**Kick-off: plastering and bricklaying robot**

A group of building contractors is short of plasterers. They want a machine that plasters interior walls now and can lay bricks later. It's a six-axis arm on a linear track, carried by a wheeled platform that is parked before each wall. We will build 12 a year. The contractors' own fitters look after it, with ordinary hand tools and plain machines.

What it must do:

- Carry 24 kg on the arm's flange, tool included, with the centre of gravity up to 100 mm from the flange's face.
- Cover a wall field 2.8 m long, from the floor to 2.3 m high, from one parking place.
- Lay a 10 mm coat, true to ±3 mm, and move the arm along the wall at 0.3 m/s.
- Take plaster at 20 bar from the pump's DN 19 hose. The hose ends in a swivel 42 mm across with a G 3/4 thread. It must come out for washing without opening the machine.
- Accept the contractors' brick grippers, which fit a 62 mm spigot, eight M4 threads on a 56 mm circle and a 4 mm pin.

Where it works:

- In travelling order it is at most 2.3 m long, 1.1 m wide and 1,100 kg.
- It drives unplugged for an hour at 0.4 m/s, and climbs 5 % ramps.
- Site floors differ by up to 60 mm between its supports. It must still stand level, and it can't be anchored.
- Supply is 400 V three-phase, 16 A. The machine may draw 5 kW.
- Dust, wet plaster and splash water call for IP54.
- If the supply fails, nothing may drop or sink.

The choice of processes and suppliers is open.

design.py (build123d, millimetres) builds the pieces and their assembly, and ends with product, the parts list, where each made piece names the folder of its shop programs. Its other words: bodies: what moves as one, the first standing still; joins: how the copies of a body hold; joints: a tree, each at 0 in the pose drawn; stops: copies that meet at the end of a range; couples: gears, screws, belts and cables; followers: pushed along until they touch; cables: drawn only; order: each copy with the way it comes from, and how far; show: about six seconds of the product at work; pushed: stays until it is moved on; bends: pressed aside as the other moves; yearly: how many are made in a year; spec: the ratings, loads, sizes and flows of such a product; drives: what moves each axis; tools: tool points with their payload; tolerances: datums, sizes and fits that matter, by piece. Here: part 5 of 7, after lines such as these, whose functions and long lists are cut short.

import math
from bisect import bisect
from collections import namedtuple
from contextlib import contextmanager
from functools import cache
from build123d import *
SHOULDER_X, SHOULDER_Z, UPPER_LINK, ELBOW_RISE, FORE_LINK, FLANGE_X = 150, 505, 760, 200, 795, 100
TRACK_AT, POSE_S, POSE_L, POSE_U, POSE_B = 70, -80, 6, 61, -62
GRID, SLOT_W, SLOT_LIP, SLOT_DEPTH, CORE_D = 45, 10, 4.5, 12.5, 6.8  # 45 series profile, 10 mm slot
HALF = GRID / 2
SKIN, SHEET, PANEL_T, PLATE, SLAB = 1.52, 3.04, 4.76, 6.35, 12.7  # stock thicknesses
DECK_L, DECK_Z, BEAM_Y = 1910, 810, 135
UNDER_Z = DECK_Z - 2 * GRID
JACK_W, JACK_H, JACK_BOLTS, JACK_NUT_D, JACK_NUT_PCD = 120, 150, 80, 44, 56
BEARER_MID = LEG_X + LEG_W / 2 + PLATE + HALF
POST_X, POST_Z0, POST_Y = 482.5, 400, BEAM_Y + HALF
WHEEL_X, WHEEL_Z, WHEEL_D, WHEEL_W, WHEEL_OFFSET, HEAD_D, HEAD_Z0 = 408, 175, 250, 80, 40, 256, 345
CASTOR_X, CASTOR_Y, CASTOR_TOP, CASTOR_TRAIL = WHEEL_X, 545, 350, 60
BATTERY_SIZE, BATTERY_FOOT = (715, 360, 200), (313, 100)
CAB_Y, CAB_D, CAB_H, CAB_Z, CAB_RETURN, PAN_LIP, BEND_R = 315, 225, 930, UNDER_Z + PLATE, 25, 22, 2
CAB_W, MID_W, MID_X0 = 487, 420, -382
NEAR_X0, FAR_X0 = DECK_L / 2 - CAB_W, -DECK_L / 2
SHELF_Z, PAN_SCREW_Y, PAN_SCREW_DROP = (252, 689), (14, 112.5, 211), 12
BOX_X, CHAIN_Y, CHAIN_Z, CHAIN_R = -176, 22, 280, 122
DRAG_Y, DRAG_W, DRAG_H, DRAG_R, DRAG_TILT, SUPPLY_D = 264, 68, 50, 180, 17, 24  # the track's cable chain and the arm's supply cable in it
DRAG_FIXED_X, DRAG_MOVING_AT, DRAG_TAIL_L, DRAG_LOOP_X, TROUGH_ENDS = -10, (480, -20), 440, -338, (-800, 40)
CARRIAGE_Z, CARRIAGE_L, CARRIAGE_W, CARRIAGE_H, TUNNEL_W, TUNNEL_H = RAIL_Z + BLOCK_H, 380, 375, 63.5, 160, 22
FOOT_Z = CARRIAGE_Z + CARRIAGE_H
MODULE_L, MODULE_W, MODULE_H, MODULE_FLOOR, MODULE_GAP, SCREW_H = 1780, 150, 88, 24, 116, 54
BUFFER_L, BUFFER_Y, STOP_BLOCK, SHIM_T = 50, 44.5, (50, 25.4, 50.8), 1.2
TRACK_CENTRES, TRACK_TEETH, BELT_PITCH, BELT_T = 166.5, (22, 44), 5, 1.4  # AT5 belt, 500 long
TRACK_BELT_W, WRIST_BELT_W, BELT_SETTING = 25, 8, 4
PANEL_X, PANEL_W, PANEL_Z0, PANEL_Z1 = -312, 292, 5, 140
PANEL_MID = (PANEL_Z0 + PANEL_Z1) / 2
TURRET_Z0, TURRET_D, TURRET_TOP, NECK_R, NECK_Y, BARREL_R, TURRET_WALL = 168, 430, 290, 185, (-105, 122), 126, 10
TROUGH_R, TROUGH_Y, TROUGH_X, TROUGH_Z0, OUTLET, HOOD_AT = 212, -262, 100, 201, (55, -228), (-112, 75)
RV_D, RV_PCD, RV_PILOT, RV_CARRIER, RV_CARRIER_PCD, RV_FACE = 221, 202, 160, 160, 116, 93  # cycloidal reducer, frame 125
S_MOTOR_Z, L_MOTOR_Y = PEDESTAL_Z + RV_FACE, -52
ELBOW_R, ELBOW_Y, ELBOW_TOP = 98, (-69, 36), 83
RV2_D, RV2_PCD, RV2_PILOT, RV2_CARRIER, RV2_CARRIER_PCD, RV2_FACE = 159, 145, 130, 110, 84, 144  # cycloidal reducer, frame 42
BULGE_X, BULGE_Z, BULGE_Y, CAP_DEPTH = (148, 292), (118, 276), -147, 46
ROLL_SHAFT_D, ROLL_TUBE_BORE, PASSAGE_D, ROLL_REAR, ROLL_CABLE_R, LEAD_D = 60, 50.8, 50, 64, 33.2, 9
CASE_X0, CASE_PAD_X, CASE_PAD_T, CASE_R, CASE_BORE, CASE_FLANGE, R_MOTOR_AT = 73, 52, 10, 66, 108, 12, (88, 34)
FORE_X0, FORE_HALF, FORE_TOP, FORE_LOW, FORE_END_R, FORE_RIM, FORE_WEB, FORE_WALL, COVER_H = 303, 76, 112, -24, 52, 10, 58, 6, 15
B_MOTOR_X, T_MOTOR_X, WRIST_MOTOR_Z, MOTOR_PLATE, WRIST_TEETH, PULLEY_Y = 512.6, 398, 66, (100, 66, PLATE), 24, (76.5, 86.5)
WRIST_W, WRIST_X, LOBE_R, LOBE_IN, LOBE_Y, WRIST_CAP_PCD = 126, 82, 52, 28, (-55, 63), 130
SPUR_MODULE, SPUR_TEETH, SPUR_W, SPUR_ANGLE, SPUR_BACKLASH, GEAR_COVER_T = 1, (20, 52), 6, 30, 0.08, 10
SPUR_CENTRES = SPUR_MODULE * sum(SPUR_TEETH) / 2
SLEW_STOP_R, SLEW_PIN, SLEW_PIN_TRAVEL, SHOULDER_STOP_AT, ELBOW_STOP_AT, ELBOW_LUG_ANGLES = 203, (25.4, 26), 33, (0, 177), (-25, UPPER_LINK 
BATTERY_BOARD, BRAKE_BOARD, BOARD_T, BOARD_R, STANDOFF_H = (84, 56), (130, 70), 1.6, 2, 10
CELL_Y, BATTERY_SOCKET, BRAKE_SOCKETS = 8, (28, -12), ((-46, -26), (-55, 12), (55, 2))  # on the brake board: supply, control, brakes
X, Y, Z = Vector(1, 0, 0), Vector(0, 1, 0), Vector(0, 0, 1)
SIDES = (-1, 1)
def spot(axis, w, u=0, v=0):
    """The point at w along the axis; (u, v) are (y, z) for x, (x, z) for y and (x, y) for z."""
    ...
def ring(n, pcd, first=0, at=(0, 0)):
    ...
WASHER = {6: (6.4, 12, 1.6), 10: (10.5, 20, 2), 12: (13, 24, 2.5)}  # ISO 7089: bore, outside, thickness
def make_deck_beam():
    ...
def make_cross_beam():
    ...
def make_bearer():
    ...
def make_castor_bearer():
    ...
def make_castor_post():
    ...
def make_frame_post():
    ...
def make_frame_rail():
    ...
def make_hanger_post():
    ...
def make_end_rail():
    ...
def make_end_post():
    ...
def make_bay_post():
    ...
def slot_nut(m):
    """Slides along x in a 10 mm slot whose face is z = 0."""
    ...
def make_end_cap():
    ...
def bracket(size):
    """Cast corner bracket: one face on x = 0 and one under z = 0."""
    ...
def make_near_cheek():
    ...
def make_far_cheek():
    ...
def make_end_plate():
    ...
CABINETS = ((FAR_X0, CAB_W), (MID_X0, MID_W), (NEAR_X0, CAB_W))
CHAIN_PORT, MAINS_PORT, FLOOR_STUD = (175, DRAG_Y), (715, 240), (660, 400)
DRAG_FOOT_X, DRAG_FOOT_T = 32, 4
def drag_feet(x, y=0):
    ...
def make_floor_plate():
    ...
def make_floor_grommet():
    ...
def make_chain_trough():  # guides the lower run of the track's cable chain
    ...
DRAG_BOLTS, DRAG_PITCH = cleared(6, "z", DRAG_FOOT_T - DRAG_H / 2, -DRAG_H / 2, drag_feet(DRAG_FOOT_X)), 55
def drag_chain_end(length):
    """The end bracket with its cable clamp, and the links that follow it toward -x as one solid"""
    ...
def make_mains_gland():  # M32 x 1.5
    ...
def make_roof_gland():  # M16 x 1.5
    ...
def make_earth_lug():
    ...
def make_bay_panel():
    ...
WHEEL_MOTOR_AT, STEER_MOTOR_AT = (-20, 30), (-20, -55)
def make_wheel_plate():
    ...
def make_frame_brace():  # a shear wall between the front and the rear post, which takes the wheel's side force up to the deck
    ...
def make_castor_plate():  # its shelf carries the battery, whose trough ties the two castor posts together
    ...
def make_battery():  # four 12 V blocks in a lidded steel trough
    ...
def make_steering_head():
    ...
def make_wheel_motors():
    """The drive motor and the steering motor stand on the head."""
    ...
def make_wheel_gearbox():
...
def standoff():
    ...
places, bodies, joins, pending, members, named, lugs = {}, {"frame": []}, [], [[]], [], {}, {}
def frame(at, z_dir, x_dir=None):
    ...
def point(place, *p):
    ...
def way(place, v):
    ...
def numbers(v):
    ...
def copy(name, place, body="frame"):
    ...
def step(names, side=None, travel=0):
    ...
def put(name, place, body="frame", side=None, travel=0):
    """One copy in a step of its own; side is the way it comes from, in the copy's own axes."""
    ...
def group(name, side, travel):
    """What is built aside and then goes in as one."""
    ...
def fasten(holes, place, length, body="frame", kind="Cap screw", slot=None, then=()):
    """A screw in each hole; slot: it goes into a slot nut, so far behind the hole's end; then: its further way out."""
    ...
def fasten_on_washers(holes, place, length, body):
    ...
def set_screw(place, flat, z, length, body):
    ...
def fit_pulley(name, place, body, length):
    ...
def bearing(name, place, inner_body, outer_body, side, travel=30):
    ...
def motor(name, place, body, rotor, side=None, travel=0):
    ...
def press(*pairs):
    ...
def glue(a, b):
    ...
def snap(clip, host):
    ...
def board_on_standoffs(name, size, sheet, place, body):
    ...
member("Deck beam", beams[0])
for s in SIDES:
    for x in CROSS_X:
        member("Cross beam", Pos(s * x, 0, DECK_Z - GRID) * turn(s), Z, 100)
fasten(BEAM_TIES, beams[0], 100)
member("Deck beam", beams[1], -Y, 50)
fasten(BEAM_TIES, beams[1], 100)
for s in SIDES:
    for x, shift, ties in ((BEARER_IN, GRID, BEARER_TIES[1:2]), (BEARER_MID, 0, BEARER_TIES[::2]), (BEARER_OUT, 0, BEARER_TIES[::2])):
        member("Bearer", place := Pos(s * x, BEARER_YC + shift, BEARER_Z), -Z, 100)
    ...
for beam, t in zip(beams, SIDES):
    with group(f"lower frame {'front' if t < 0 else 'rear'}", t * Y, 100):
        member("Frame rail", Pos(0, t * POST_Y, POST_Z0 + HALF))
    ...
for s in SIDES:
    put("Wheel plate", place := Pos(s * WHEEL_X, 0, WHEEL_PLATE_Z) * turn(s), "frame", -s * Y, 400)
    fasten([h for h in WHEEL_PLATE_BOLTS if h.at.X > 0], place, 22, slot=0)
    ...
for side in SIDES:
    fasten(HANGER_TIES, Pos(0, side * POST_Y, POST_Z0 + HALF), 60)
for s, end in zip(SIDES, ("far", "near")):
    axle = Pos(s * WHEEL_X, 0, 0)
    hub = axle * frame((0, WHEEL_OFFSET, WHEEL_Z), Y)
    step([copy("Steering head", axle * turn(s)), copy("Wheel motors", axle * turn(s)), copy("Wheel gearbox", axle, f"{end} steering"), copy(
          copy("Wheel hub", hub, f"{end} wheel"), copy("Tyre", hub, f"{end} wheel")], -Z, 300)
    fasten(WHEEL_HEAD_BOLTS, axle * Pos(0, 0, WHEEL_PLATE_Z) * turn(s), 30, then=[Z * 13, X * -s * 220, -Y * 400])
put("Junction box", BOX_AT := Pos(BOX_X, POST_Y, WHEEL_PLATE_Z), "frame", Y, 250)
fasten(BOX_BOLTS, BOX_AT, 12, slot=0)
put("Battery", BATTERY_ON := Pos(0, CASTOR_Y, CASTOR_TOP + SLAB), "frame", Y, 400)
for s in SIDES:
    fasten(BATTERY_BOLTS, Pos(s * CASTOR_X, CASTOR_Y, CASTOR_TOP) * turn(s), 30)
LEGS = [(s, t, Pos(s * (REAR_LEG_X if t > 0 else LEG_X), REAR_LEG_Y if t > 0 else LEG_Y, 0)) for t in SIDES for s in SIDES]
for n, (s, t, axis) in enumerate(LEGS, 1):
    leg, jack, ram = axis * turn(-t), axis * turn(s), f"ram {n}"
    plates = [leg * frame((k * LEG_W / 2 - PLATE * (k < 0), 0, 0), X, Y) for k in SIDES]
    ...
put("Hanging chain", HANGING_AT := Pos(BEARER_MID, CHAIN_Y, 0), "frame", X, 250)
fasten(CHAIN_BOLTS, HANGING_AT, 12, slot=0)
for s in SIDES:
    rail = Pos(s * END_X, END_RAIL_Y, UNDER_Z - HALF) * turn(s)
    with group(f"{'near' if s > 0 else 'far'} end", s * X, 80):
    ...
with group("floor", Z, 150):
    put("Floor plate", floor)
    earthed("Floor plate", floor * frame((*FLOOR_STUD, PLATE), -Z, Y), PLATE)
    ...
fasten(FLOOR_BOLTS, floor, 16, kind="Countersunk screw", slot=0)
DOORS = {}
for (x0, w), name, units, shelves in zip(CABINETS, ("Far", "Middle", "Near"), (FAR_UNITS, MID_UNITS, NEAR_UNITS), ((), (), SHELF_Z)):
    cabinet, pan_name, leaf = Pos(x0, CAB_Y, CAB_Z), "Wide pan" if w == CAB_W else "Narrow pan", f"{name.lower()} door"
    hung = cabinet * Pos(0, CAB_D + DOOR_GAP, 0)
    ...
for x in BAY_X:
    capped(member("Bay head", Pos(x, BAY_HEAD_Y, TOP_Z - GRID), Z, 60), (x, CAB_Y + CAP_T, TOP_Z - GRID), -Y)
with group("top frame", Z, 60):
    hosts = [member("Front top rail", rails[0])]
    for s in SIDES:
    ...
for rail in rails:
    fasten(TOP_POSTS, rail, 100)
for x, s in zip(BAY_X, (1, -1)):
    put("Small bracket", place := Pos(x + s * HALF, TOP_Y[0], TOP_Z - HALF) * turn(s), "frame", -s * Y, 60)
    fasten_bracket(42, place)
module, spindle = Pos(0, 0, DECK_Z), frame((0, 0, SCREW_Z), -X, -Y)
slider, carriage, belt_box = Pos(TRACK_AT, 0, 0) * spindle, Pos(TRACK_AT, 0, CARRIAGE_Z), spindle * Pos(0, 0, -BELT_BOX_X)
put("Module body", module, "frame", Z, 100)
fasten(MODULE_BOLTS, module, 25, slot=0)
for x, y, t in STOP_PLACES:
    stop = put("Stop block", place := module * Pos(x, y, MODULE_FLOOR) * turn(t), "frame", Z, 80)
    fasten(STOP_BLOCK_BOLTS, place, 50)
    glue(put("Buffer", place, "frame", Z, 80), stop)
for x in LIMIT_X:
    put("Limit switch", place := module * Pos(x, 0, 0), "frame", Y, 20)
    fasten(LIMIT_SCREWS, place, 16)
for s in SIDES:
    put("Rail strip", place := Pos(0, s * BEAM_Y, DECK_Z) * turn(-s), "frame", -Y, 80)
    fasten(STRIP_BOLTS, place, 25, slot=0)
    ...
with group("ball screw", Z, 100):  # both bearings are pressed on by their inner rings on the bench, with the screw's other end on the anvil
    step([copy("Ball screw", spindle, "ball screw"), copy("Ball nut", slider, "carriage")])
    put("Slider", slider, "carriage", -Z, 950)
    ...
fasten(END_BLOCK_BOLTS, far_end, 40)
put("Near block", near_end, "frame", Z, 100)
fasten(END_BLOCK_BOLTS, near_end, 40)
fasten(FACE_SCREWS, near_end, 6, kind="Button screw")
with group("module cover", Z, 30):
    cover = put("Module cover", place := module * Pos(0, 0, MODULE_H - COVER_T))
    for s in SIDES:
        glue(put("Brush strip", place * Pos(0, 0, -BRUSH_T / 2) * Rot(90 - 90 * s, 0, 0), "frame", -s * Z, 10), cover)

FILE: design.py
fasten(COVER_SCREWS, place, 12, kind="Countersunk screw")
put("Belt plate", belt_box, "frame", Z, 60)
fasten(BELT_PLATE_BOLTS, belt_box, 16)
track_motor = belt_box * Pos(0, TRACK_CENTRES, 0)
named["track"] = motor("Servo 750 W", track_motor, "frame", "track rotor", -Z, 60)
fasten(servo_bolts(SERVO_80), track_motor, 30)
for name, z in (("Washer M6", SLAB), ("Nut M6", SLAB + WASHER[6][2])):
    step([copy(name, belt_box * Pos(*p, z)) for p in TRACK_MOTOR_POINTS], way(belt_box, Z), 20)
fit_pulley("Track pulley", track_motor * Pos(0, 0, TRACK_PULLEY_Z), "track rotor", 4)
put("Key 5x5x16", spindle * frame((0, SCREW_KEY_FLOOR, SCREW_KEY_Z), Y, Z), "ball screw", Z, 10)
put("Track belt", belt_box * Pos(0, 0, TRACK_PULLEY_Z + 2) * Rot(0, 0, 90), "frame", Z, 40)
fit_pulley("Screw pulley", belt_box * Pos(0, 0, TRACK_PULLEY_Z) * Rot(0, 0, 90), "ball screw", 12)
put("Belt cover", place := belt_box * Pos(0, 0, SLAB), "frame", Z, 60)
fasten(BELT_COVER_BOLTS, place, 50)
step([copy("Wing shim", carriage * Pos(0, s * WING_Y, TUNNEL_H - SHIM_T), "carriage") for s in SIDES], Z, 20)
with group("carriage", Z, 60):
    put("Carriage", carriage, "carriage")
    put("Chain arm", DRAG_MOVING := carriage * DRAG_TAIL, "carriage", Y, 20)
    fasten(CHAIN_ARM_BOLTS, DRAG_MOVING, 12, "carriage")
    put("Chain tail", DRAG_MOVING, "carriage", Z, 60)
    fasten(DRAG_BOLTS, DRAG_MOVING, 16, "carriage")
    step([copy("Nut M6", DRAG_MOVING * frame((*p, -DRAG_H / 2 - SHEET), -Z), "carriage") for p in drag_feet(DRAG_FOOT_X)], way(DRAG_MOVING, -Z), 15)
    fasten([h._replace(at=h.at - h.way * 28) for h in TRIP_THREADS], carriage, 40, "carriage")
    step(pins := [copy(name, carriage * Pos(-x, -y, CARRIAGE_H - FOOT_PIN[1] / 2), "carriage") for name, (x, y) in zip(("Dowel 12x30", "Diamond pin 12x30"), FOOT_DOWELS)], Z, 30)
    press(*[(pin, "Carriage-1") for pin in pins])
fasten(CARRIAGE_BOLTS, carriage, 60, "carriage")
fasten(WING_BOLTS, carriage, 45, "carriage")
put("Pull switch", PULL_AT := frame((0, -BEAM_Y - GRID, DECK_Z - HALF), -Y, X), "frame", Z, 60)
fasten(PULL_SWITCH_BOLTS, PULL_AT, 12, slot=0)
for s in SIDES:
    put("Wire anchor", place := PULL_AT * Pos(s * ANCHOR_X, 0, 0), "frame", Z, 60)
    fasten(WIRE_ANCHOR_BOLTS, place, 12, slot=0)

# ---------------------------------------------------------------- the arm's frames
base = Pos(TRACK_AT, 0, FOOT_Z) * Rot(0, 0, 180)
turret = Pos(TRACK_AT, 0, FOOT_Z) * Rot(0, 0, POSE_S)
lower = turret * Pos(SHOULDER_X, 0, SHOULDER_Z) * Rot(0, POSE_L, 0)
elbow = lower * Pos(0, 0, UPPER_LINK) * Rot(0, POSE_U, 0)
fore = elbow * Pos(0, 0, ELBOW_RISE)
wrist = fore * Pos(FORE_LINK, 0, 0) * Rot(0, POSE_B, 0)
LENGTHWISE, LEFT, RIGHT = frame((0, 0, 0), X, Y), frame((0, 0, 0), Y, X), frame((0, 0, 0), -Y, X)
roll, tool, panel = fore * LENGTHWISE, wrist * LENGTHWISE, base * frame((PANEL_X, 0, PANEL_MID), -X, -Y)
S_DRIVE, L_DRIVE, U_DRIVE = frame((0, 0, S_MOTOR_Z), -Z, X), Pos(0, L_MOTOR_Y, 0) * RIGHT, Pos(0, ELBOW_Y[1], 0) * RIGHT
s_drive, l_drive, u_drive = turret * S_DRIVE, turret * Pos(SHOULDER_X, 0, SHOULDER_Z) * L_DRIVE, elbow * U_DRIVE
elbow_motor, r_drive = u_drive * Rot(0, 0, 180), roll * frame((-CASE_R, *R_MOTOR_SPOT), X, -Z)
roll_motor = r_drive * Pos(0, 0, -HOUSING_T)


def pinned_reducer(axis, name, place, body, carrier, carrier_body, pin_at, face, travel):
    """The pin is pressed in on the bench, with the carrier's own back on the anvil, so that no force passes the main bearings."""
    with group(f"{axis} reducer", way(place, Z), travel):
        step(parts := [copy(f"{name} case", place, body), copy(f"{name} carrier", carrier, carrier_body)])
        press((put("Diamond pin 8x16", carrier * Pos(*pin_at, face - CARRIER_PIN[1] / 2), carrier_body, Z, 20), parts[1]))


def main_drive(axis, place, carrier, carrier_body):
    """Motor, adapter and cycloidal reducer go into the turret as one."""
    with group(f"{axis} drive", way(place, Z), 350):
        adapter = put("Motor adapter", place, "turret")
        press((put("Input seal", place * Pos(0, 0, 9), "turret", Z, 30), adapter))
        fasten(ADAPTER_PLUGS, place, 12, "turret")
        named[axis] = motor("Servo 2 kW", place, "turret", f"{axis} rotor", -Z, 70)
        fasten(servo_bolts(SERVO_130), place, 25, "turret")
        put("Input gear", place, f"{axis} rotor", Z, 70)
        fasten(input_bolt(INPUT_END), place, 35, f"{axis} rotor")
        pinned_reducer(axis, "Reducer", place, "turret", carrier, carrier_body, CARRIER_PIN_AT, RV_FACE, 90)
    fasten(RV_BOLTS, place, 50, "turret")


def fittings(place, socket_at, air_at, body):
    put("User socket", socket := place * Pos(*socket_at, PANEL_T), body, Z, 30)
    fasten(SOCKET_SCREWS, socket, 6, body)
    put("Air fitting", air := place * Pos(*air_at), body, Z, 30)
    put("Fitting nut", air * Pos(0, 0, -5), body, -Z, 30)


# ---------------------------------------------------------------- base and turret
with group("foot of the arm", Z, 60):
    put("Turret", turret, "turret")
    main_drive("slew", s_drive, base * S_DRIVE, "carriage")
    main_drive("shoulder", l_drive, lower * L_DRIVE, "lower arm")
    put("Trough cover", place := turret * Pos(0, 0, TURRET_TOP), "turret", -X, 350)
    fasten(TROUGH_SCREWS[1:], place, 10, "turret")
    put("Thumb screw", place * Pos(TROUGH_SCREWS[0].at), "turret", Z, 20)
    fasten(SLEW_DOG, turret, 16, "turret")
    put("Cable hood", place := turret * Pos(*HOOD_AT, TURRET_TOP), "turret", Z, 200)
    fasten(HOOD_SCREWS, place, 12, "turret")
    with group("base", -Z, 80):
        put("Base", base, "carriage")
        put("Stop pin", SLEW_PIN_AT := base * Pos(-SLEW_STOP_R, 0, PANEL_Z1), "stop pin", Z, 70)
        put("Set screw M6x8", base * Pos(HOUSING_PLUG[0].at), "carriage", Z, 15)  # flush, as the turret's trough passes over it
    fasten(PEDESTAL_BOLTS, base, 40, "carriage")
for s, pair in zip(SIDES, (FOOT_SCREWS[2:], FOOT_SCREWS[:2])):
    fasten(pair, base, 50, "carriage", "Hexagon bolt", then=[X * s * 300])
with group("connector panel", X, 60):
    sheet = put("Connector panel", panel, "carriage")
    board_on_standoffs("Battery board", BATTERY_BOARD, sheet, BATTERY_PLACE := panel * Pos(*BATTERY_AT, PANEL_T) * Rot(0, 180, 0), "carriage")
    put("Power connector", power := panel * Pos(*POWER_AT, PANEL_T), "carriage", Z, 40)
    fasten(POWER_SCREWS, power, 10, "carriage")
    fittings(panel, USER_AT, AIR_AT, "carriage")
fasten(PANEL_SCREWS, panel, 12, "carriage")

# ---------------------------------------------------------------- lower arm and elbow
with group("lower arm", way(lower, -Y), 80):
    put("Lower arm", lower, "lower arm")
    for (x, z), y in ARM_STOPS:
        put("Axis buffer", place := lower * frame((x, y, z), Y), "lower arm", Z, 20)
        fasten(AXIS_BUFFER_BOLT, place, 30, "lower arm")
fasten_on_washers(HUB_BOLTS, lower, 35, "lower arm")
put("Harness guard", lower, "lower arm", -Y, 80)
fasten(GUARD_SCREWS, lower, 10, "lower arm", "Button screw")

with group("elbow", way(elbow, Y), 200):
    put("Elbow housing", elbow, "elbow")
    named["elbow"] = motor("Servo 850 W", elbow_motor, "elbow", "elbow rotor", -Z, 70)
    fasten(servo_bolts(SERVO_130), u_drive, 25, "elbow")
    fasten(ELBOW_PLUGS, elbow, 12, "elbow")
    fasten(MARK_SCREW, elbow, 10, "elbow")
    put("Long input gear", elbow_motor, "elbow rotor", Z, 130)
    fasten(input_bolt(INPUT2_END), u_drive, 90, "elbow rotor")
    pinned_reducer("elbow", "Small reducer", u_drive, "elbow", lower * Pos(0, 0, UPPER_LINK) * U_DRIVE, "lower arm", CARRIER2_PIN_AT, RV2_FACE, 110)
    fasten(RV2_BOLTS, u_drive, 30, "elbow")
    with group("user plate", way(elbow, Y), 40):
        put("User plate", elbow, "elbow")
        fittings(elbow * Pos(0, ELBOW_Y[1], 0) * LEFT, (USER_SOCKET_AT[0], -USER_SOCKET_AT[1]), (USER_AIR_AT[0], -USER_AIR_AT[1]), "elbow")
    fasten(USER_SCREWS, elbow, 10, "elbow")
    bearing("Roll bearing", place := roll * Pos(0, 0, ROLL_SEAT_X), "forearm", "elbow", Z)
    fasten(ROLL_OUTER_BOLTS, place, 20, "elbow")
fasten_on_washers(TOP_HUB_BOLTS, lower, 40, "lower arm")

# ---------------------------------------------------------------- wrist and forearm
left, right = fore * Pos(FORE_LINK, 0, 0) * LEFT, fore * Pos(FORE_LINK, 0, 0) * RIGHT
spur = wrist * RIGHT * Rot(0, 0, SPUR_ANGLE)
hypoid = spur * Pos(SPUR_CENTRES, 0, 0) * Rot(0, 0, 180 + 180 / SPUR_TEETH[1])
wrist_motors = [fore * Pos(x, s * FORE_WEB, WRIST_MOTOR_Z) * side for (s, x), side in zip(MOTOR_SIDES, (LEFT, RIGHT * Rot(0, 0, 180)))]
with group("forearm", way(fore, X), 60):
    put("Forearm", fore, "forearm")
    with group("wrist", way(fore, X), 220):
        put("Wrist body", wrist, "wrist")
        step([copy("Wave output", wrist * LEFT, "wrist"), copy("Wave flexspline", left, "forearm"), copy("Wave generator", left, "wave generator")], way(left, Z), 40)
        fasten(WAVE_BOLTS, wrist * LEFT, 30, "wrist")
        glue(put("Wrist sleeve", tool, "wrist", Z, 70), "Wrist body-1")
        with group("tool pinion", way(right, Z), 50):
            put("Tool pinion", hypoid, "tool pinion")
            rings = bearing("Pinion bearing", hypoid * Pos(0, 0, -NECK_SEAT_Y), "tool pinion", "wrist", Z)
            press((rings[0], "Tool pinion-1"), (rings[1], "Wrist body-1"))
            put("Pinion shim", hypoid * Pos(0, 0, -GEAR_FLOOR), "tool pinion", Z, 25)
            put("Key 3x3x6", hypoid * frame((SPUR_KEY_FLOOR, 0, sum(SPUR_Z) / 2), X, Z), "tool pinion", Z, 10)
            press((put("Spur wheel", hypoid, "tool pinion", Z, 25), "Tool pinion-1"))
            put("Pinion shim", hypoid * Pos(0, 0, SPUR_Z[1]), "tool pinion", Z, 25)
            rings = bearing("Pinion bearing", hypoid * Pos(0, 0, SPUR_Z[1] + SHIM), "tool pinion", "wrist", Z)
            press((rings[0], "Tool pinion-1"), (rings[1], "Gear cover-1"))
            put("End washer", place := hypoid * Pos(0, 0, PINION_END), "tool pinion", Z, 10)
            fasten(END_SCREW, place, 12, "tool pinion", "Countersunk screw")
        step(pins := [copy("Dowel 4x10", wrist * RIGHT * Pos(*p, -LOBE_Y[0] - 5), "wrist") for p in GEAR_COVER_DOWELS], way(right, Z), 20)
        press(*[(pin, "Wrist body-1") for pin in pins])
        put("Gear cover", wrist, "wrist", -Y, 30)
        fasten(GEAR_COVER_SCREWS, wrist, 12, "wrist")
        rings = bearing("Bearing 6805", right * Pos(0, 0, TRUNNION_Z), "forearm", "wrist", Z)
        press((rings[1], "Gear cover-1"))
        with group("tool ring gear", way(tool, Z), 60):
            gear_ring = put("Tool ring gear", tool, "flange")
            press((put("Sleeve seal", tool * Pos(0, 0, T_SEAT_X - 6), "flange", Z, 30), gear_ring))
            put("Ring shim", tool * Pos(0, 0, T_SEAT_X - SHIM), "flange", Z, 20)
            rings = bearing("Tool bearing", tool * Pos(0, 0, T_SEAT_X), "flange", "wrist", Z)
            press((rings[0], gear_ring), (rings[1], "Wrist body-1"))
        put("Wrist cap", tool, "wrist", Z, 30)
        fasten(WRIST_CAP_SCREWS, tool, 16, "wrist")
        press((put("Flange seal", tool * Pos(0, 0, WRIST_X + CLAMP_LIP), "wrist", Z, 30), "Wrist cap-1"))
        put("Tool flange", tool, "flange", Z, 40)
        fasten(T_RING_BOLTS, tool, 20, "flange")
    fasten(CHEEK_BOLTS, fore, 12, "forearm")
    for holder, shaft, place, turned, body, seats in (("Centring ring", "Bend shaft", left, left, "wave generator", (INPUT_Z, CENTRING_END - 5)), ("Trunnion", "Spur pinion", right, spur, "tool input", (TRUNNION_Z, FORE_HALF - 5))):
        with group(holder.lower(), way(place, Z), 60):
            put(holder, place, "forearm")
            with group(shaft.lower(), way(place, -Z), 50):  # the first bearing goes onto the shaft by its inner ring, and then into the holder by its outer one
                put(shaft, turned, body)
                first = bearing("Bearing 6800", place * Pos(0, 0, seats[0]), body, "forearm", Z)
            second = bearing("Bearing 6800", place * Pos(0, 0, seats[1]), body, "forearm", Z)  # pressed by both rings at once
            for rings in (first, second):
                press((rings[0], f"{shaft}-1"), (rings[1], f"{holder}-1"))
            if place is left:
                put("Key 3x3x10", left * frame((BEND_KEY_FLOOR, 0, BEND_KEY_Z), X, Z), body, Z, 10)
    glue("Centring ring-1", "Forearm-1")
    fasten(TRUNNION_SCREWS, right, 10, "forearm", "Countersunk screw")
    for (s, x), axis, place, end, driven in zip(MOTOR_SIDES, ("bend", "tool"), wrist_motors, (left, spur), ("wave generator", "tool input")):
        fit_pulley("Wrist pulley", end * Pos(0, 0, PULLEY_Y[0]), driven, 12)
        with group(f"{axis} motor", way(place, Z), 160):
            put("Motor plate", place, "forearm")
            named[axis] = motor("Servo 400 W", place, "forearm", f"{axis} rotor", -Z, 40)
            fasten(servo_bolts(SERVO_60), place, 12, "forearm")
        fasten(MOTOR_PLATE_SCREWS, place, 14, "forearm")
        put(f"{axis.title()} belt", fore * frame((FORE_LINK, s * (sum(PULLEY_Y) - WRIST_BELT_W) / 2, 0), s * Y, Vector(x - FORE_LINK, 0, WRIST_MOTOR_Z)), "forearm", Z, 20)
        fit_pulley("Motor pulley", place * Pos(0, 0, PULLEY_Y[0] - FORE_WEB), f"{axis} rotor", 12)
    with group("hatch cover", way(fore, -Z), 90):
        sheet = put("Hatch cover", place := fore * Pos(0, 0, ROOM_FLOOR[0] - HATCH_T), "forearm")
        for at in HATCH_PORTS:
            snap(put("Grommet", place * Pos(*at), "forearm", -Z, 15), sheet)
    fasten(HATCH_SCREWS, place, 10, "forearm", "Button screw")
    for h in CLAMP_THREADS:
        put("Set screw M6x6", fore * frame(h.at, -h.way), "forearm", Z, 10)
    for s, name in ((1, "Left cover"), (-1, "Right cover")):
        put(name, fore, "forearm", s * Y, 30)
        fasten(fore_cover_screws(s), fore, 16, "forearm")

# ---------------------------------------------------------------- roll drive and tool
put("Roll shaft", roll, "forearm", -Z, 300)
fasten(ROLL_BOLTS, roll, 50, "forearm")
rings = bearing("Tail bearing", roll * Pos(0, 0, TAIL_Z), "forearm", "elbow", -Z, 100)
press((rings[0], "Roll shaft-1"))
put("Gear case", roll, "elbow", -Z, 110)
fasten(CASE_BOLTS, roll, 25, "elbow")
fasten(CASE_LONG_BOLT, roll, 80, "elbow")
put("Roll shim", roll * Pos(0, 0, TAIL_Z - ROLL_SHIM_T), "forearm", -Z, 100)
pending[-1].append({"put": [copy("Key 8x5x22", roll * frame((0, ROLL_KEY_FLOOR, ROLL_KEY_Z), Y, Z), "forearm")], "path": [numbers(way(roll, Y * 3)), numbers(way(roll, Z * -100))]})
put("Roll ring gear", roll, "forearm", -Z, 100)
put("Roll nut", roll, "forearm", -Z, 70)
with group("roll motor", way(r_drive, -Z), 50):
    put("Pinion housing", r_drive, "elbow")
    rings = bearing("Thrust bearing", r_drive * Pos(0, 0, THRUST_Z[0]), "roll rotor", "elbow", Z)
    with group("roll pinion", way(r_drive, Z), 30):
        press((rings[0], put("Roll pinion", r_drive, "roll rotor")), (rings[1], "Pinion housing-1"))
        put("Thrust shim", r_drive * Pos(0, 0, THRUST_SHIMS[1]), "roll rotor", -Z, 30)
    put("Thrust shim", r_drive * Pos(0, 0, THRUST_SHIMS[0]), "roll rotor", -Z, 20)
    snap(put("Circlip 20", r_drive * Pos(0, 0, THRUST_CLIP_Z), "roll rotor", -Z, 20), "Roll pinion-1")
    named["roll"] = motor("Servo 400 W", roll_motor, "elbow", "roll rotor", -Z, 40)
    set_screw(r_drive, 6, ROLL_SET_SCREW_Z, 6, "roll rotor")
fasten(servo_bolts(SERVO_60), roll_motor, 30, "elbow")
with group("gear lid", way(roll, -Z), 30):
    put("Gear lid", roll, "elbow")
    press((put("Roll seal", roll * Pos(0, 0, ROLL_REAR + 4), "elbow", Z, 20), "Gear lid-1"))
fasten(LID_SCREWS, roll, 16, "elbow")
with group("harness cap", way(elbow, -Y), 30):
    cap = put("Harness cap", elbow, "elbow")
    snap(put("Grommet", elbow * frame(CAP_PORT[0].at, X), "elbow", -Z, 15), cap)
fasten(CAP_SCREWS, elbow, 16, "elbow")
press((put("Dowel 4x10", tool * Pos(*TOOL_DOWEL[0], FLANGE_X - 5), "flange", Z, 20), "Tool flange-1"))
with group("plastering head", way(tool, Z), 50):
    put("Tool disc", tool, "flange")
    step([copy("Swivel body", tool, "flange"), copy("Swivel tail", tool, "hose swivel")], way(tool, -Z), 50)
    with group("nozzle", way(tool, Z), 30):
        put("Nozzle", tool, "flange")
        put("Nozzle gasket", tool * Pos(0, 0, SWIVEL_END - 0.15), "flange", -Z, 30)
    put("Nozzle catch", tool * Pos(0, 0, TOOL_FACE), "flange", X, 40)
    put("Thumb screw", tool * Pos(CATCH_X, 0, TOOL_FACE + SHEET), "flange", Z, 20)
    with group("blade", way(tool, -X), 20):
        put("Blade holder", tool, "flange")
        put("Blade", tool, "flange", -X, 20)
        fasten(BLADE_SCREWS, tool, 16, "flange", "Button screw")
        step([copy("Nut M6", tool * frame(h.at + h.way * h.depth, h.way), "flange") for h in BLADE_SCREWS], way(tool, -X), 15)
    fasten(HOLDER_SCREWS, tool, 16, "flange", "Button screw")
fasten(TOOL_SCREWS, tool, 16, "flange")

for made, place, spec, steps, own, nuts in members:
    if nuts:
        steps.insert(steps.index(own), {"group": f"{made} with nuts", "steps": [{"put": [made]}, {"put": nuts, "from": numbers(way(place, spot(spec.axis, 1))), "travel": spec.length + 30}]})
        own["put"] = [f"@{made} with nuts"]


# ================================================================ cables
def run(body, place, *points):
    return [(body, point(place, *p)) for p in points]


def strand(way_points, r, angle):
    """One of the cables that lie side by side along a way."""
    ways = [(b[1] - a[1]).normalized() for a, b in zip(way_points, way_points[1:])]
    aside, out = Plane((0, 0, 0), z_dir=ways[0]).from_local_coords(ring(1, 2 * r, angle)[0]), []
    for (body, p), a, b in zip(way_points, ways[:1] + ways, ways + ways[-1:]):
        mitre = a + b
        out.append((body, p + aside - a * (aside.dot(mitre) / a.dot(mitre))))
        aside -= mitre * (2 * aside.dot(mitre) / mitre.dot(mitre))
    return out


def cable(d, finish, way_points, bend=4):
    """Runs straight from corner to corner, and rounds each with a radius of so many diameters if there is room."""
    legs = [b[1] - a[1] for a, b in zip(way_points, way_points[1:])]
    wants = [0] + [bend * d * math.tan(math.radians(a.get_angle(b)) / 2) for a, b in zip(legs, legs[1:])] + [0]
    shares = [min(1, (leg.length - 1) / max(a + b, 1)) for leg, a, b in zip(legs, wants, wants[1:])]
    through = [(*way_points[0], legs[0])]
    floor_crossings.update((round(a.X, 2), round(a.Y, 2), d) for (_, a), (_, b) in zip(way_points, way_points[1:]) if (a.Z - CAB_Z) * (b.Z - CAB_Z) < 0 and (b - a).cross(Z).length < 0.01)
    for (body, p), a, b, want, *share in zip(way_points[1:], legs, legs[1:], wants[1:], shares, shares[1:]):
        through += [(body, p + leg.normalized() * k * max(want * min(share), 0.5), leg) for leg, k in zip((a, b), SIDES)]
    through.append((*way_points[-1], legs[-1]))
    cables.append({"d": d, "finish": finish, "through": [[body, numbers(p), numbers(v.normalized())] for body, p, v in through]})


def socket(body, place, s, lead):
    """A motor's socket and the straight lead out of it."""
    x = s.w / 2 + (SOCKET_H if s.w > 60 else 1)
    return run(body, place, (-x - lead, 0, socket_z(s)), (-x, 0, socket_z(s)))


def world(*points):
    return run("frame", Pos(), *points)


UNDER_FLOOR_Y, UNDER_FLOOR_Z, MAINS_Z = 420, 612, 628
FAR_AT, MID_AT, NEAR_AT = (Pos(x0, CAB_Y, CAB_Z) for x0, _ in CABINETS)
CABINET_OF = {name: at for at, names in ((FAR_AT, FAR_UNITS), (MID_AT, MID_UNITS), (NEAR_AT, NEAR_UNITS)) for name in names}


def terminal(name, x, y=DUCT_Y):
    """From a unit's row of terminals into the duct behind the units."""
    u = UNITS[name]
    return run("frame", CABINET_OF[name], (x, u.depth, u.z0 + 21), (x, y, u.z0 + 21))


def dropped(start, rank=0):
    """On through the cabinet's floor to the run under the platform."""
    x, y, _ = start[-1][1]
    return start + world((x, y, UNDER_FLOOR_Z - 11 * (rank % 3)), (x, UNDER_FLOOR_Y - 11 * (rank // 3), UNDER_FLOOR_Z - 11 * (rank % 3)))


def to_door(name, z, *points):
    """From the cabinet's duct in a hanging loop beside the hinges, and on along the door's inside."""
    hung, _, _, w = DOORS[name]
    y = DUCT_Y - CAB_D - DOOR_GAP
    return run("frame", hung, (w - 150, y, z), (w - 150, y, z - 110)) + run(f"{name.lower()} door", hung, (w - DOOR_STUD_X, -30, z - 110), (w - DOOR_STUD_X, -30, z), *points)


def from_bar(name, k, *points):
    """From a terminal of a cabinet's earth bar."""
    return run("frame", {"Far": FAR_AT, "Middle": MID_AT, "Near": NEAR_AT}[name], *[(SKIN + BAR_W + out, BAR_TERMINALS[k], BAR_Z) for out in (0, 35)], *points)


def on_wall(name, k, *points):
    """From the back of a device on a cabinet's wall."""
    inside, _, at = WALL_DEVICES[name][k]
    depth = {"Main switch": SWITCH_BODY, "Battery isolator": ISOLATOR_BODY, "Stop contacts": STOP_BODY}[inside][2]
    return run("frame", NEAR_AT if name == "Near" else FAR_AT, (SKIN + depth, *at), *[(x, *(rest or at)) for x, *rest in points])


# 400 V 16 A, three phases and earth, by the trailing cable through the main switch to the contactor unit. Behind its two safety contactors lie
#   the converter (560 V DC, 12 A) with the arm amplifier: slew and shoulder 2 kW (18 A peak), elbow 850 W (9 A), roll, bend and tool 400 W (4 A each), track 750 W (7 A),
#   and the axis amplifier: four jack motors of 400 W (4 A peak each). Ahead of them lie the power supply and the charger.
# 48 V from the battery, by its 125 A fuse and 2 x 25 mm2 through the isolator to the battery contactors. Behind these two contactors lies the wheel controller:
#   two drive motors of 750 W with brakes (43 A peak each, 10 mm2, through the junction box) and two steering motors of 200 W (12 A peak). Ahead of them lie charger and DC converter.
# 24 V 20 A from the power supply or, off the mains, from the DC converter, joined by diodes: arm controller with safety board, PLC, cooler, two fans, limit switches, load cells,
#   and the brake board, whose four outputs release the jacks' brakes. The arm amplifier releases the seven brakes of arm and track.
# 3.6 V while all is off, for the turn counts of the absolute encoders: one battery board in the arm's base for its six, one in the middle cabinet for the track and the jacks.
#   The track's two limit switches trip between its working range and the buffers, and the far one is its home switch.
# The track motor has a power and an encoder cable, each other motor one hybrid cable for its phases, earth, brake and encoder.
# Earth: the trailing cable's earth core ends on the near cabinet's bar, the main PE terminal. From it 10 mm2 go to the bars of the other two cabinets and to the stud of the floor plate,
#   which is bolted to the frame. Each bar has a wire of its own to its cabinet's stud, its door's stud and each 400 V unit, so that no unit lies in another's earth path.
# Three stop buttons (far end, middle door, near door), the front's pull-wire stop and the sockets for the pendant and the site's scanners go in two channels to the safety board. The front faces the wall and is
#   guarded by the scanners; the platform travels only while the pendant, which has a stop of its own, is held enabled. By two hard-wired channels each the board
#   drops the 400 V contactors and the battery contactors after a stop ramp of 0.5 s, so that every drive loses its power and every spring brake closes; a loss of the 24 V does so at once.
# The third socket runs the site's plaster pump. Two potential-free safety contacts lie in series with its contactors and open at once with any stop; run, speed (0 to 10 V) and reverse
#   let the controller feed only during a stroke, and suck the hose back at its end. A screw pump mustn't run against a shut valve, so the head has none.
cables, floor_crossings, ORANGE, DARK, EARTH, SIGNAL = [], set(), "#e2571c rubber", "black rubber", "#8fb021 plastic", "#1f7fd0 rubber"
cable(18, "#7d776c rubber", world((1130, -330, 10), (1075, -150, 10), (1040, -60, 250), (1034, 120, 500), (1034, 205, 790), (930, 240, 790), (*MAINS_PORT, 790), (*MAINS_PORT, 710), (*MAINS_PORT, MAINS_Z),
                                  (MAINS_PORT[0], CAB_Y + DUCT_Y, MAINS_Z)) + on_wall("Near", 0, (140,), (MAINS_PORT[0] - NEAR_X0, DUCT_Y, SWITCH_AT[1]))[::-1], 3.2)
cable(5, EARTH, from_bar("Near", 4) + run("frame", NEAR_AT, (70, SWITCH_AT[0], SWITCH_AT[1] - 40), (100, SWITCH_AT[0], SWITCH_AT[1] - 9)))
cable(14, DARK, run("frame", NEAR_AT, (30, SWITCH_AT[0], SWITCH_AT[1] + SWITCH_BODY[1] / 2), (30, SWITCH_AT[0], 217), (130, 100, 217), (130, 100, UNITS["Contactor unit"].z1)), 3.2)
cable(20, DARK, run("frame", BATTERY_ON, (-BATTERY_SIZE[0] / 2, -105, 150)) + world((-620, CASTOR_Y - 105, 512), (FAR_X0 + 205, CAB_Y + DUCT_Y, 512)) + on_wall("Far", 0, (110,), (205, DUCT_Y, SWITCH_AT[1]))[::-1], 3.2)
cable(20, DARK, run("frame", FAR_AT, (32, SWITCH_AT[0], SWITCH_AT[1] + ISOLATOR_BODY[1] / 2), (32, SWITCH_AT[0], 260), (32, 70, 400), (32, 70, 550), (UNITS["Battery contactors"].x0, 70, 550)))
cable(20, DARK, run("frame", FAR_AT, (320, 45, UNITS["Battery contactors"].z1), (320, 45, UNITS["Wheel controller"].z0)))
for d, a, b, x in ((11, "Contactor unit", "Converter", 310), (11, "Converter", "Arm amplifier", 180), (6, "Arm controller", "Arm amplifier", 174), (6, "Arm controller", "Contactor unit", 190),
                   (6, "Power supply", "PLC", 145), (6, "PLC", "Axis amplifier", 155), (9, "Charger", "Battery contactors", 380), (8, "DC converter", "Battery contactors", 400)):
    cable(d, DARK, terminal(a, x) + terminal(b, x)[::-1])
for rank, (d, a, xa, b, xb) in enumerate(((10, "Contactor unit", 227, "Axis amplifier", 274), (8, "Contactor unit", 181, "Power supply", 261), (8, "Contactor unit", 263, "Charger", 286),
                                          (8, "Power supply", 249, "Arm controller", 196), (6, "PLC", 238, "Arm controller", 206), (6, "PLC", 165, "Wheel controller", 276),
                                          (9, "DC converter", 298, "Power supply", 226), (7, "Arm controller", 215, "Battery contactors", 309))):
    cable(d, DARK, dropped(terminal(a, xa), rank) + dropped(terminal(b, xb), rank)[::-1])
SAFETY_Y, EARTH_Y = DUCT_Y + 11, DUCT_Y - 18
(middle_x, middle_z), (near_x, near_z) = DOOR_STOPS.values()
cable(6, DARK, dropped(to_door("Middle", 560, (MID_W - DOOR_STUD_X, -30, middle_z), (middle_x + STOP_BODY[0] / 2, -30, middle_z))[::-1] + run("frame", MID_AT, (MID_W - 150, DUCT_Y, 620), (182, SAFETY_Y, 620)), 8)
      + dropped(terminal("Arm controller", 190, SAFETY_Y), 8)[::-1])
cable(6, DARK, dropped(on_wall("Far", 1, (100,), (218, DUCT_Y - 14, 780)), 9) + dropped(terminal("Arm controller", 199, SAFETY_Y), 9)[::-1])
cable(6, DARK, terminal("Arm controller", 207, SAFETY_Y) + run("frame", NEAR_AT, (207, SAFETY_Y, 560), (CAB_W - 150, DUCT_Y, 500))
      + to_door("Near", 450, (260, -30, 450), (200, -30, near_z), (near_x + STOP_BODY[0] / 2, -30, near_z)))
home = dropped(terminal("Arm controller", 178, DUCT_Y - 8), 17)
cable(5, DARK, home + world((0, home[-1][1].Y, home[-1][1].Z)) + run("frame", PULL_AT, (0, -150, 15), (0, -24, 15)))
for s in SIDES:  # the two pull wires
    cable(4, "red plastic", run("frame", PULL_AT, (s * 35, *WIRE_AT), (s * (ANCHOR_X - 8), *WIRE_AT)))
for k, (y, z) in enumerate(PANEL_SOCKETS):
    cable(6, DARK, run("frame", NEAR_AT, (SKIN + SOCKET_BODY[2], y, z), (80 - 10 * k, y, z), (80 - 10 * k, y, 200 + 8 * k), (214 + 8 * k, SAFETY_Y, 200 + 8 * k)) + terminal("Arm controller", 214 + 8 * k, SAFETY_Y)[::-1])
for (name, x), at in zip((("Power supply", 290), ("Axis amplifier", 335), ("Axis amplifier", 110)), BRAKE_SOCKETS):
    cable(6, DARK, terminal(name, x) + run("frame", MID_AT, (x, DUCT_Y, BRAKE_BOARD_AT[1] + at[1])) + run("frame", BRAKE_AT, (*at, 80), (*at, STANDOFF_H + BOARD_T + 9)))
backup = run("frame", BACKUP_AT, (*BATTERY_SOCKET, STANDOFF_H + BOARD_T + 7), (*BATTERY_SOCKET, DUCT_Y - 18))
cable(4, DARK, backup + terminal("Axis amplifier", BACKUP_BOARD_AT[0] - BATTERY_SOCKET[0], DUCT_Y - 18)[::-1])
cable(4, DARK, dropped(backup, 10) + dropped(terminal("Arm amplifier", 237, SAFETY_Y), 10)[::-1])
for z, x in zip(FAN_Z, (168, 222)):
    start = terminal("Contactor unit", 370) if z < SHELF_Z[0] else terminal("Arm controller", x + 6)
    cable(5, DARK, start + run("frame", NEAR_AT, (385, DUCT_Y, z - 30), (CAB_W - SKIN - 60, DUCT_Y, z - 30)))
cable(5, DARK, terminal("Arm controller", 100) + run("frame", NEAR_AT, (200, DUCT_Y, 885), (CAB_W - 150, DUCT_Y, 885)) + to_door("Near", 830, (CAB_W - DOOR_STUD_X, -30, 870), (CAB_W / 2, -30, 820), (CAB_W / 2, SKIN, 820)))
cable(8, DARK, terminal("Converter", 298) + run("frame", NEAR_AT, (298, DUCT_Y, 222), (CAB_W - 150, DUCT_Y, 180)) + to_door("Near", 145, (CAB_W - DOOR_STUD_X, -30, 200), (330, -45, 170), (330, SKIN, 170)), 3.2)

for name, fed in (("Near", (("Contactor unit", 140), ("Converter", 222), ("Arm amplifier", 232))), ("Middle", (("Power supply", 120), ("Axis amplifier", 128))), ("Far", (("Charger", 240),))):
    cable(4, EARTH, from_bar(name, 8, (48, BAR_TERMINALS[8] + 6, 110)) + run("frame", lugs[f"{name} cabinet"], (28, 0, 0), (0, 0, 0)))
    cable(4, EARTH, from_bar(name, 7, (85, EARTH_Y + 8, 200), (DOORS[name][3] - 150, EARTH_Y, 200)) + to_door(name, 150)[:-1] + run(f"{name.lower()} door", lugs[f"{name} door"], (40, 0, 0), (0, 0, 0)))
    for k, (unit_name, x) in enumerate(fed):
        rise = UNITS[unit_name].z0 > BAR_Z
        cable(4, EARTH, from_bar(name, k + 1, (90, EARTH_Y, BAR_Z + 6 * k), *[(x, EARTH_Y, BAR_Z + 6 * k)] * rise) + terminal(unit_name, x, EARTH_Y)[::-1])
earth_out = lambda name, k, x, z: from_bar(name, k, (100, EARTH_Y, z), (x, EARTH_Y, z))
for k, (name, x) in enumerate((("Middle", 150), ("Far", 180))):
    cable(6, EARTH, dropped(earth_out("Near", 5 + k, 180 + 24 * k, 70 + 8 * k), 15 + k) + dropped(earth_out(name, 5, x, 70), 15 + k)[::-1])
cable(6, EARTH, (start := earth_out("Near", 0, 192, 86)) + world((start[-1][1].X, start[-1][1].Y, UNDER_Z - 30)) + run("frame", lugs["Floor plate"], (40, 0, 8), (0, 0, 0)))

# legs, wheels and track; the motor and load cell of the near front leg are reached through the hanging chain
LOOP_X, CHAIN_MID = BEARER_MID + 21, CHAIN_R - CHAIN_T / 2


def through_chain(x, y):
    return world((x, y, 575), (x, CHAIN_Y + CHAIN_MID + 80, 553), (x, CHAIN_Y + CHAIN_MID, 553), *[(x, u, v) for u, v in ring(16, 2 * CHAIN_MID + 4, 191.25, (CHAIN_Y, CHAIN_Z))[7::-1]])


for k, (s, t, axis) in enumerate(LEGS):
    x, y, z, chained = axis.position.X + s * JACK_MOTOR_X, axis.position.Y - 36, JACK_GEAR_Z[0] - 60, s > 0 > t
    home = dropped(terminal("Axis amplifier", 176 + 12 * k), 7 + k // 2)
    to, round_front = home[-1][1], world((s * 528, -180, 472), (s * 532, -212, z), (x, -212, z))
    if chained:
        out = through_chain(LOOP_X - 8, to.Y) + world((LOOP_X - 8, CHAIN_Y - CHAIN_MID, 534), (LOOP_X - 8, -62, 568), (LOOP_X - 8, -62, 606), (620, -62, 606), (528, -62, 472)) + round_front
    else:
        out = world((x, to.Y, z)) if t > 0 else world((s * 528, to.Y, to.Z), (s * 528, 230, 472)) + round_front
    cable(9, ORANGE, home + out + world((x, y, z)), 3.1)
    home = dropped(terminal("PLC", 145 + 8 * k, SAFETY_Y), 10 + k // 2)
    x, y, z = axis.position.X + s * (JACK_W / 2 + CELL_PLUG[1]), axis.position.Y - t * CELL_PORT_V, LOAD_CELL_Z - CELL_PLUG[2]
    to, beside = home[-1][1], x + s * 8
    out = (through_chain(LOOP_X + 8, to.Y) + world((LOOP_X + 8, CHAIN_Y - CHAIN_MID, z - 74), (LOOP_X + 8, y, z - 46)) if chained
           else world((beside, to.Y, to.Z), (beside, y - t * 130, to.Z), (beside, y - t * 70, z - 40)))
    cable(5, SIGNAL, home + out + world((x, y, z - (24 if chained else 40)), (x, y, z)), 3.1)
for k, s in enumerate(SIDES):
    x = BOX_X + 22 * s
    start = terminal("Wheel controller", 230 + 20 * k)
    cable(16, DARK, start + world((start[-1][1].X, CAB_Y + DUCT_Y, 545), (start[-1][1].X, 310 + 20 * k, 545), (x, 310 + 20 * k, 481), (x, POST_Y + 18, 481)), 3.2)
    home = dropped(terminal("Wheel controller", 264 + 22 * k, DUCT_Y - 14), 12 + k)
    cable(9, DARK, home + world((s * 250, home[-1][1].Y, home[-1][1].Z), (s * 250, s * STEER_MOTOR_AT[1], 560), (s * (WHEEL_X + STEER_MOTOR_AT[0] - 30), s * STEER_MOTOR_AT[1], 560)))
cable(16, DARK, run("frame", BOX_AT, (95, -90, 36)) + world((30, POST_Y - 90, 481), (120, -120, 500), (30, -200, 460), (-190, -200, 460), (-240, -100, 490), (-255, -30, 520), (-WHEEL_X + 60, -30, 520)), 9)
cable(16, DARK, run("frame", BOX_AT, (95, -45, 36)) + world((90, POST_Y - 45, 481), (110, -40, 380), (100, -60, 130), (200, -60, 160), (235, -20, 330), (240, 30, 520), (WHEEL_X - 60, 30, 520)), 7)
for k, (x, drop) in enumerate(zip(LIMIT_X, (-540, 755))):
    y, out = MODULE_W / 2 + 8, math.copysign(9, drop - x)
    home = dropped(terminal("Arm controller", 175 + 7 * k, SAFETY_Y), 14 + k)
    cable(4, DARK, home + world((drop, home[-1][1].Y, home[-1][1].Z), (drop, y, 600), (drop, y, DECK_Z + LIMIT_Z + 16), (x + out, y, DECK_Z + LIMIT_Z + 16)))
for k, (x, rise) in enumerate(zip(ROOF_GLAND_X, (0, 14))):  # power and encoder; they cross the cable chain's lane beyond its loop
    cable(9, ORANGE, run("frame", track_motor, (-SERVO_80.w / 2 - SOCKET_H, 10 * k - 5, socket_z(SERVO_80)), (-150, 10 * k - 5, socket_z(SERVO_80)))
          + world((-790, 200, 850 + rise), (-880, 215, 880 + rise), (-880, 309, 900 + rise), (-640, 309, 930 + rise), (-290 + 3 * rise, 309, 1450), (-70 + 9 * rise, 309, 1720), (300 + rise, 330, 1765 - rise), (400, 470, 1692 - rise),
                  (520, 520 + 2 * rise, 1674))
          + run("frame", NEAR_AT, (x - 75, DUCT_Y + 15 + 2 * rise, CAB_H + 27), (x - 45, DUCT_Y + 8 + rise, CAB_H + 56), (x, DUCT_Y, CAB_H + 56), (x, DUCT_Y, CAB_H + 12)) + terminal("Arm amplifier", x)[::-1], 30)

# The arm's supply cable rolls in the cable chain behind the track, on a radius of 7.5 diameters, and is clamped at both its ends
DRAG_Z = CAB_Z + SKIN + DRAG_H / 2
DRAG_LOOP = world(*[(DRAG_LOOP_X + u, DRAG_Y, DRAG_Z + DRAG_R + v) for u, v in ring(8, 2 * DRAG_R / math.cos(math.pi / 8), 90 + 22.5)[:4]])
DRAG_WAY = run("carriage", DRAG_MOVING, (-DRAG_TAIL_L - 60, 0, 0)) + world((DRAG_LOOP_X + 45, DRAG_Y, DRAG_Z + 2 * DRAG_R)) + DRAG_LOOP
cable(DRAG_H - 2, "black plastic", run("carriage", DRAG_MOVING, (-DRAG_TAIL_L, 0, 0)) + DRAG_WAY + run("frame", DRAG_FIXED, (-DRAG_PITCH, 0, 0)), 3.75)
cable(SUPPLY_D, DARK, run("carriage", panel, (*POWER_AT, PANEL_T + POWER_L), (*POWER_AT, PANEL_T + POWER_L + 60)) + run("carriage", carriage, (640, 40, 70)) + run("carriage", DRAG_MOVING, (165, 0, 0), (20, 0, 0), (-100, 0, 0)) + DRAG_WAY
      + world((DRAG_FIXED_X - 100, DRAG_Y, DRAG_Z), (CHAIN_PORT[0] - 45, DRAG_Y, DRAG_Z), (CHAIN_PORT[0] + 95, DRAG_Y, 585), (520, 330, 565), (NEAR_X0 + 283, CAB_Y + DUCT_Y, 565))
      + run("frame", NEAR_AT, (283, DUCT_Y, 270), (440, DUCT_Y - 8, 400), (440, 110, 570), (345, 110, 570), (UNITS["Arm amplifier"].x1, 110, 570)), 7.5)

# inside the arm: a rolling loop round the pedestal, then past the shoulder and elbow axes in a sleeve
LOOP_R, LOOP_Z, LOOP_FOLD, RISER_R = 142, (45, 135), 75, 149
round_base = lambda angle, z, r=LOOP_R: (*ring(1, 2 * r, angle)[0], z)
hole_angle = POSE_S + 360
SLEW_WAY = (run("carriage", base, (-175, 80, 62), *[round_base(a, LOOP_Z[0]) for a in (120, LOOP_FOLD)])
            + run("turret", base, *[round_base(a, LOOP_Z[1]) for a in range(LOOP_FOLD, hole_angle - 20, 35)], round_base(hole_angle, LOOP_Z[1], RISER_R), round_base(hole_angle, 240, RISER_R)))
SLEEVE_WAY = (run("turret", turret, (*OUTLET, TURRET_TOP + SHEET), (*OUTLET, 350), (SHOULDER_X, -232, SHOULDER_Z))
              + run("lower arm", lower, (-16, -244, 190), (-16, -244, 470), (-147, -215, 655), (0, -205, 818)) + run("elbow", elbow, (CAP_INLET[0], CAP_INLET[1], -20), (*CAP_INLET, BULGE_Z[0] + 10)))
ARM_WAY = SLEW_WAY + run("turret", turret, (-135, -110, 240), (-60, -205, 236), (*OUTLET, 232)) + SLEEVE_WAY[1:-1] + run("elbow", elbow, (*CAP_INLET, 138))
cable(29, DARK, SLEEVE_WAY, 5.5)


def from_panel(at, depth):
    return run("carriage", panel, (*at, -depth), (*at, -depth - 35))


def roll_coil(side, x0):
    """About two loose turns round the roll shaft, which open and close like a clock spring, and on through its flange."""
    coil = [(x0 + 1.25 * k, *ring(1, 96, 135 - 45 * k)[0]) for k in range(19 if side > 0 else 15)]
    return run("elbow", elbow, (x0, -170, 236)) + run("elbow", fore, *coil[:8]) + run("forearm", fore, *coil[8:], (coil[-1][0] + 9, side * (ROLL_CABLE_R + 12), 0), (ROLL_FLANGE_Z - 2, side * ROLL_CABLE_R, 0), (335, side * ROLL_CABLE_R, 0))


for k, (d, start, end) in enumerate((
        (9, None, run("elbow", elbow, (198, -168, 178), (198, -35, 160), (190, -15, 105), (*U_CABLE_AT, 25), (*U_CABLE_AT, -66), (U_CABLE_AT[0], ELBOW_Y[1] - socket_z(SERVO_130_SHORT), -66)) + socket("elbow", elbow_motor, SERVO_130_SHORT, 41)),
        (LEAD_D, None, run("elbow", elbow, (198, R_CABLE_AT[0], 170), (198, *R_CABLE_AT), (BULGE_X[0] + 5, *R_CABLE_AT)) + socket("elbow", roll_motor, SERVO_60, 10)),
        *[(LEAD_D, None, roll_coil(-s, x0) + run("forearm", fore, (x - 70, y, -14), (x, y, -14), (x, y, ROOM_FLOOR[0] - 6), (x, y, ROOM_FLOOR[1])) + socket("forearm", place, SERVO_60, PLUG_REACH))
          for s, x0, (x, y), place in zip((1, -1), (167, 194), HATCH_PORTS, wrist_motors)],
        (8, from_panel(USER_AT, 11), run("elbow", elbow, (190, -168, 180), (186, -45, 158), (180, -40, 105), (USER_SOCKET_AT[0], -35, USER_SOCKET_AT[1]), (USER_SOCKET_AT[0], ELBOW_Y[1] - 11, USER_SOCKET_AT[1]))),
        (8, from_panel(AIR_AT, 18), run("elbow", elbow, (206, -168, 172), (212, -45, 158), (212, -40, 110), (USER_AIR_AT[0], -35, USER_AIR_AT[1]), (USER_AIR_AT[0], ELBOW_Y[1] - 18, USER_AIR_AT[1]))))):
    cable(d, DARK, (start or from_panel((POWER_AT[0] + 10 * (k % 2) - 5, POWER_AT[1] + 10 * (k // 2)), 17)) + strand(ARM_WAY, 9.4, 60 * k) + end, 6)
for k, end in enumerate((run("turret", turret, (-40, 80, 313), (-45, 90, 385), (-125, 62, 405)) + socket("turret", s_drive, SERVO_130, 50),
                         run("turret", turret, (-25, 86, 313), (0, 100, 430)) + socket("turret", l_drive, SERVO_130, 60))):
    y = HOOD_AT[1] + 11 * k - 5.5
    cable(9, DARK, from_panel((POWER_AT[0] + 11 * k - 5.5, POWER_AT[1] - 12), 17) + strand(SLEW_WAY, 17, 180 * k)[:-1] + run("turret", turret, (-149, 6 + 11 * k, 232), (-126, y, 240), (-126, y, 313)) + end)
cable(4, DARK, from_panel((POWER_AT[0], POWER_AT[1] - 21), 17) + run("carriage", BATTERY_PLACE, (*BATTERY_SOCKET, 55), (*BATTERY_SOCKET, STANDOFF_H + BOARD_T + 7)))


def copies(name, piece):
    return [place * piece for place in places[name]]


if __name__ == "__main__":
    assembly = Compound(children=[
        *copies("Deck beam", make_deck_beam()),  # Deck beam
        *copies("Cross beam", make_cross_beam()),  # Cross beam
        *copies("Bearer", make_bearer()),  # Bearer
        *copies("Slot nut M8", slot_nut(8)),  # Slot nut M8
        *copies("Castor bearer", make_castor_bearer()),  # Castor bearer
        *copies("Castor post", make_castor_post()),  # Castor post
        *copies("Castor plate", make_castor_plate()),  # Castor plate
        *copies("Castor top", make_castor_top()),  # Castor top
        *copies("Castor fork", make_castor_fork()),  # Castor fork
        *copies("Castor wheel", make_castor_wheel()),  # Castor wheel
        *copies("Frame rail", make_frame_rail()),  # Frame rail
        *copies("Frame post", make_frame_post()),  # Frame post
        *copies("Wheel plate", make_wheel_plate()),  # Wheel plate
        *copies("Frame brace", make_frame_brace()),  # Frame brace
        *copies("Hanger post", make_hanger_post()),  # Hanger post
        *copies("Large bracket", bracket(88)),  # Large bracket
        *copies("Steering head", make_steering_head()),  # Steering head
        *copies("Wheel motors", make_wheel_motors()),  # Wheel motors
        *copies("Wheel gearbox", make_wheel_gearbox()),  # Wheel gearbox
        *copies("Brake cap", make_brake_cap()),  # Brake cap
        *copies("Wheel hub", make_wheel_hub()),  # Wheel hub
        *copies("Tyre", make_tyre()),  # Tyre
        *copies("Junction box", make_junction_box()),  # Junction box
        *copies("Pull switch", make_pull_switch()),  # Pull switch
        *copies("Wire anchor", make_wire_anchor()),  # Wire anchor
        *copies("Slot nut M6", slot_nut(6)),  # Slot nut M6
        *copies("Battery", make_battery()),  # Battery
        *copies("Jack case", make_jack_case()),  # Jack case
        *copies("Jack motor", make_jack_motor()),  # Jack motor
        *copies("Cell plug", make_cell_plug()),  # Cell plug
        *copies("Jack screw", make_jack_screw()),  # Jack screw
        *copies("Jack nut", make_jack_nut()),  # Jack nut
        *copies("Leg top", make_leg_top()),  # Leg top
        *copies("Ram head", make_ram_head()),  # Ram head
        *copies("Ram", make_ram()),  # Ram
        *copies("Ram sole", make_ram_sole()),  # Ram sole
        *copies("Leg guide", make_leg_guide()),  # Leg guide
        *copies("Guide liner", make_guide_liner()),  # Guide liner
        *copies("Ram wiper", make_ram_wiper()),  # Ram wiper
        *copies("Window plug", make_window_plug()),  # Window plug
        *copies("Leg housing", make_leg_housing()),  # Leg housing
        *copies("Leg plate", make_leg_plate()),  # Leg plate
        *copies("Foot", make_foot()),  # Foot
        *copies("Leg spacer", make_leg_spacer()),  # Leg spacer
        *copies("Hanging chain", make_hanging_chain()),  # Hanging chain
        *copies("End rail", make_end_rail()),  # End rail
        *copies("End post", make_end_post()),  # End post
        *copies("End cap", make_end_cap()),  # End cap
        *copies("End plate", make_end_plate()),  # End plate
        *copies("Far cheek", make_far_cheek()),  # Far cheek
        *copies("Near cheek", make_near_cheek()),  # Near cheek
        *copies("Floor plate", make_floor_plate()),  # Floor plate
        *copies("Earth stud", stud()),  # Earth stud
        *copies("Earth lug", make_earth_lug()),  # Earth lug
        *copies("Nut M6", thin_nut(6, 10, 5.2)),  # Nut M6
        *copies("Mains gland", make_mains_gland()),  # Mains gland
        *copies("Mains gland nut", thin_nut(32, 41, 7)),  # Mains gland nut
        *copies("Floor grommet", make_floor_grommet()),  # Floor grommet
        *copies("Chain trough", make_chain_trough()),  # Chain trough
        *copies("Chain foot", drag_chain_end(DRAG_PITCH)),  # Chain foot
        *copies("Bay post", make_bay_post()),  # Bay post
        *copies("Bay panel", make_bay_panel()),  # Bay panel
        *copies("Far cabinet", make_far_cabinet()),  # Far cabinet
        *copies("Frame knuckle", make_frame_knuckle()),  # Frame knuckle
        *copies("Wide pan", make_wide_pan()),  # Wide pan
        *copies("Port grommet", make_port_grommet()),  # Port grommet
        *copies("Entry frame", make_entry_frame()),  # Entry frame
        *copies("Far entry seal", entry_seal(*CABINETS[0])),  # Far entry seal
        *copies("Middle entry seal", entry_seal(*CABINETS[1])),  # Middle entry seal
        *copies("Near entry seal", entry_seal(*CABINETS[2])),  # Near entry seal
        *copies("Earth bar", make_earth_bar()),  # Earth bar
        *copies("Louvre mat", make_louvre_mat()),  # Louvre mat
        *copies("Filter frame", make_filter_frame()),  # Filter frame
        *copies("Rating plate", make_rating_plate()),  # Rating plate
        *copies("Far roof", make_far_roof()),  # Far roof
        *copies("Tapping screw", tapping_screw()),  # Tapping screw
        *copies("Battery isolator", make_battery_isolator()),  # Battery isolator
        *copies("Switch handle", make_switch_handle()),  # Switch handle
        *copies("Stop contacts", make_stop_contacts()),  # Stop contacts
        *copies("Stop button", make_stop_button()),  # Stop button
        *copies("Wheel controller", unit("Wheel controller")),  # Wheel controller
        *copies("Battery contactors", unit("Battery contactors")),  # Battery contactors
        *copies("Charger", unit("Charger")),  # Charger
        *copies("DC converter", unit("DC converter")),  # DC converter
        *copies("Far door", make_far_door()),  # Far door
        *copies("Door knuckle", make_door_knuckle()),  # Door knuckle
        *copies("Wide seal", door_seal(CAB_W)),  # Wide seal
        *copies("Lock housing", make_lock_housing()),  # Lock housing
        *copies("Lock insert", make_lock_insert()),  # Lock insert
        *copies("Lock ring", thin_nut(22, 27, 5)),  # Lock ring
        *copies("Lock cam", make_lock_cam()),  # Lock cam
        *copies("Hinge pin", make_hinge_pin()),  # Hinge pin
        *copies("Middle cabinet", make_middle_cabinet()),  # Middle cabinet
        *copies("Narrow pan", make_narrow_pan()),  # Narrow pan
        *copies("Middle roof", make_middle_roof()),  # Middle roof
        *copies("Axis amplifier", unit("Axis amplifier")),  # Axis amplifier
        *copies("PLC", unit("PLC")),  # PLC
        *copies("Power supply", unit("Power supply")),  # Power supply
        *copies("Standoff", standoff()),  # Standoff
        *copies("Brake board", make_brake_board()),  # Brake board
        *copies("Battery board", make_battery_board()),  # Battery board
        *copies("Middle door", make_middle_door()),  # Middle door
        *copies("Narrow seal", door_seal(MID_W)),  # Narrow seal
        *copies("Near cabinet", make_near_cabinet()),  # Near cabinet
        *copies("Fan", make_fan()),  # Fan
        *copies("Fan mat", make_fan_mat()),  # Fan mat
        *copies("Near roof", make_near_roof()),  # Near roof
        *copies("Roof gland", make_roof_gland()),  # Roof gland
        *copies("Roof gland nut", thin_nut(16, 22, 5)),  # Roof gland nut
        *copies("Main switch", make_main_switch()),  # Main switch
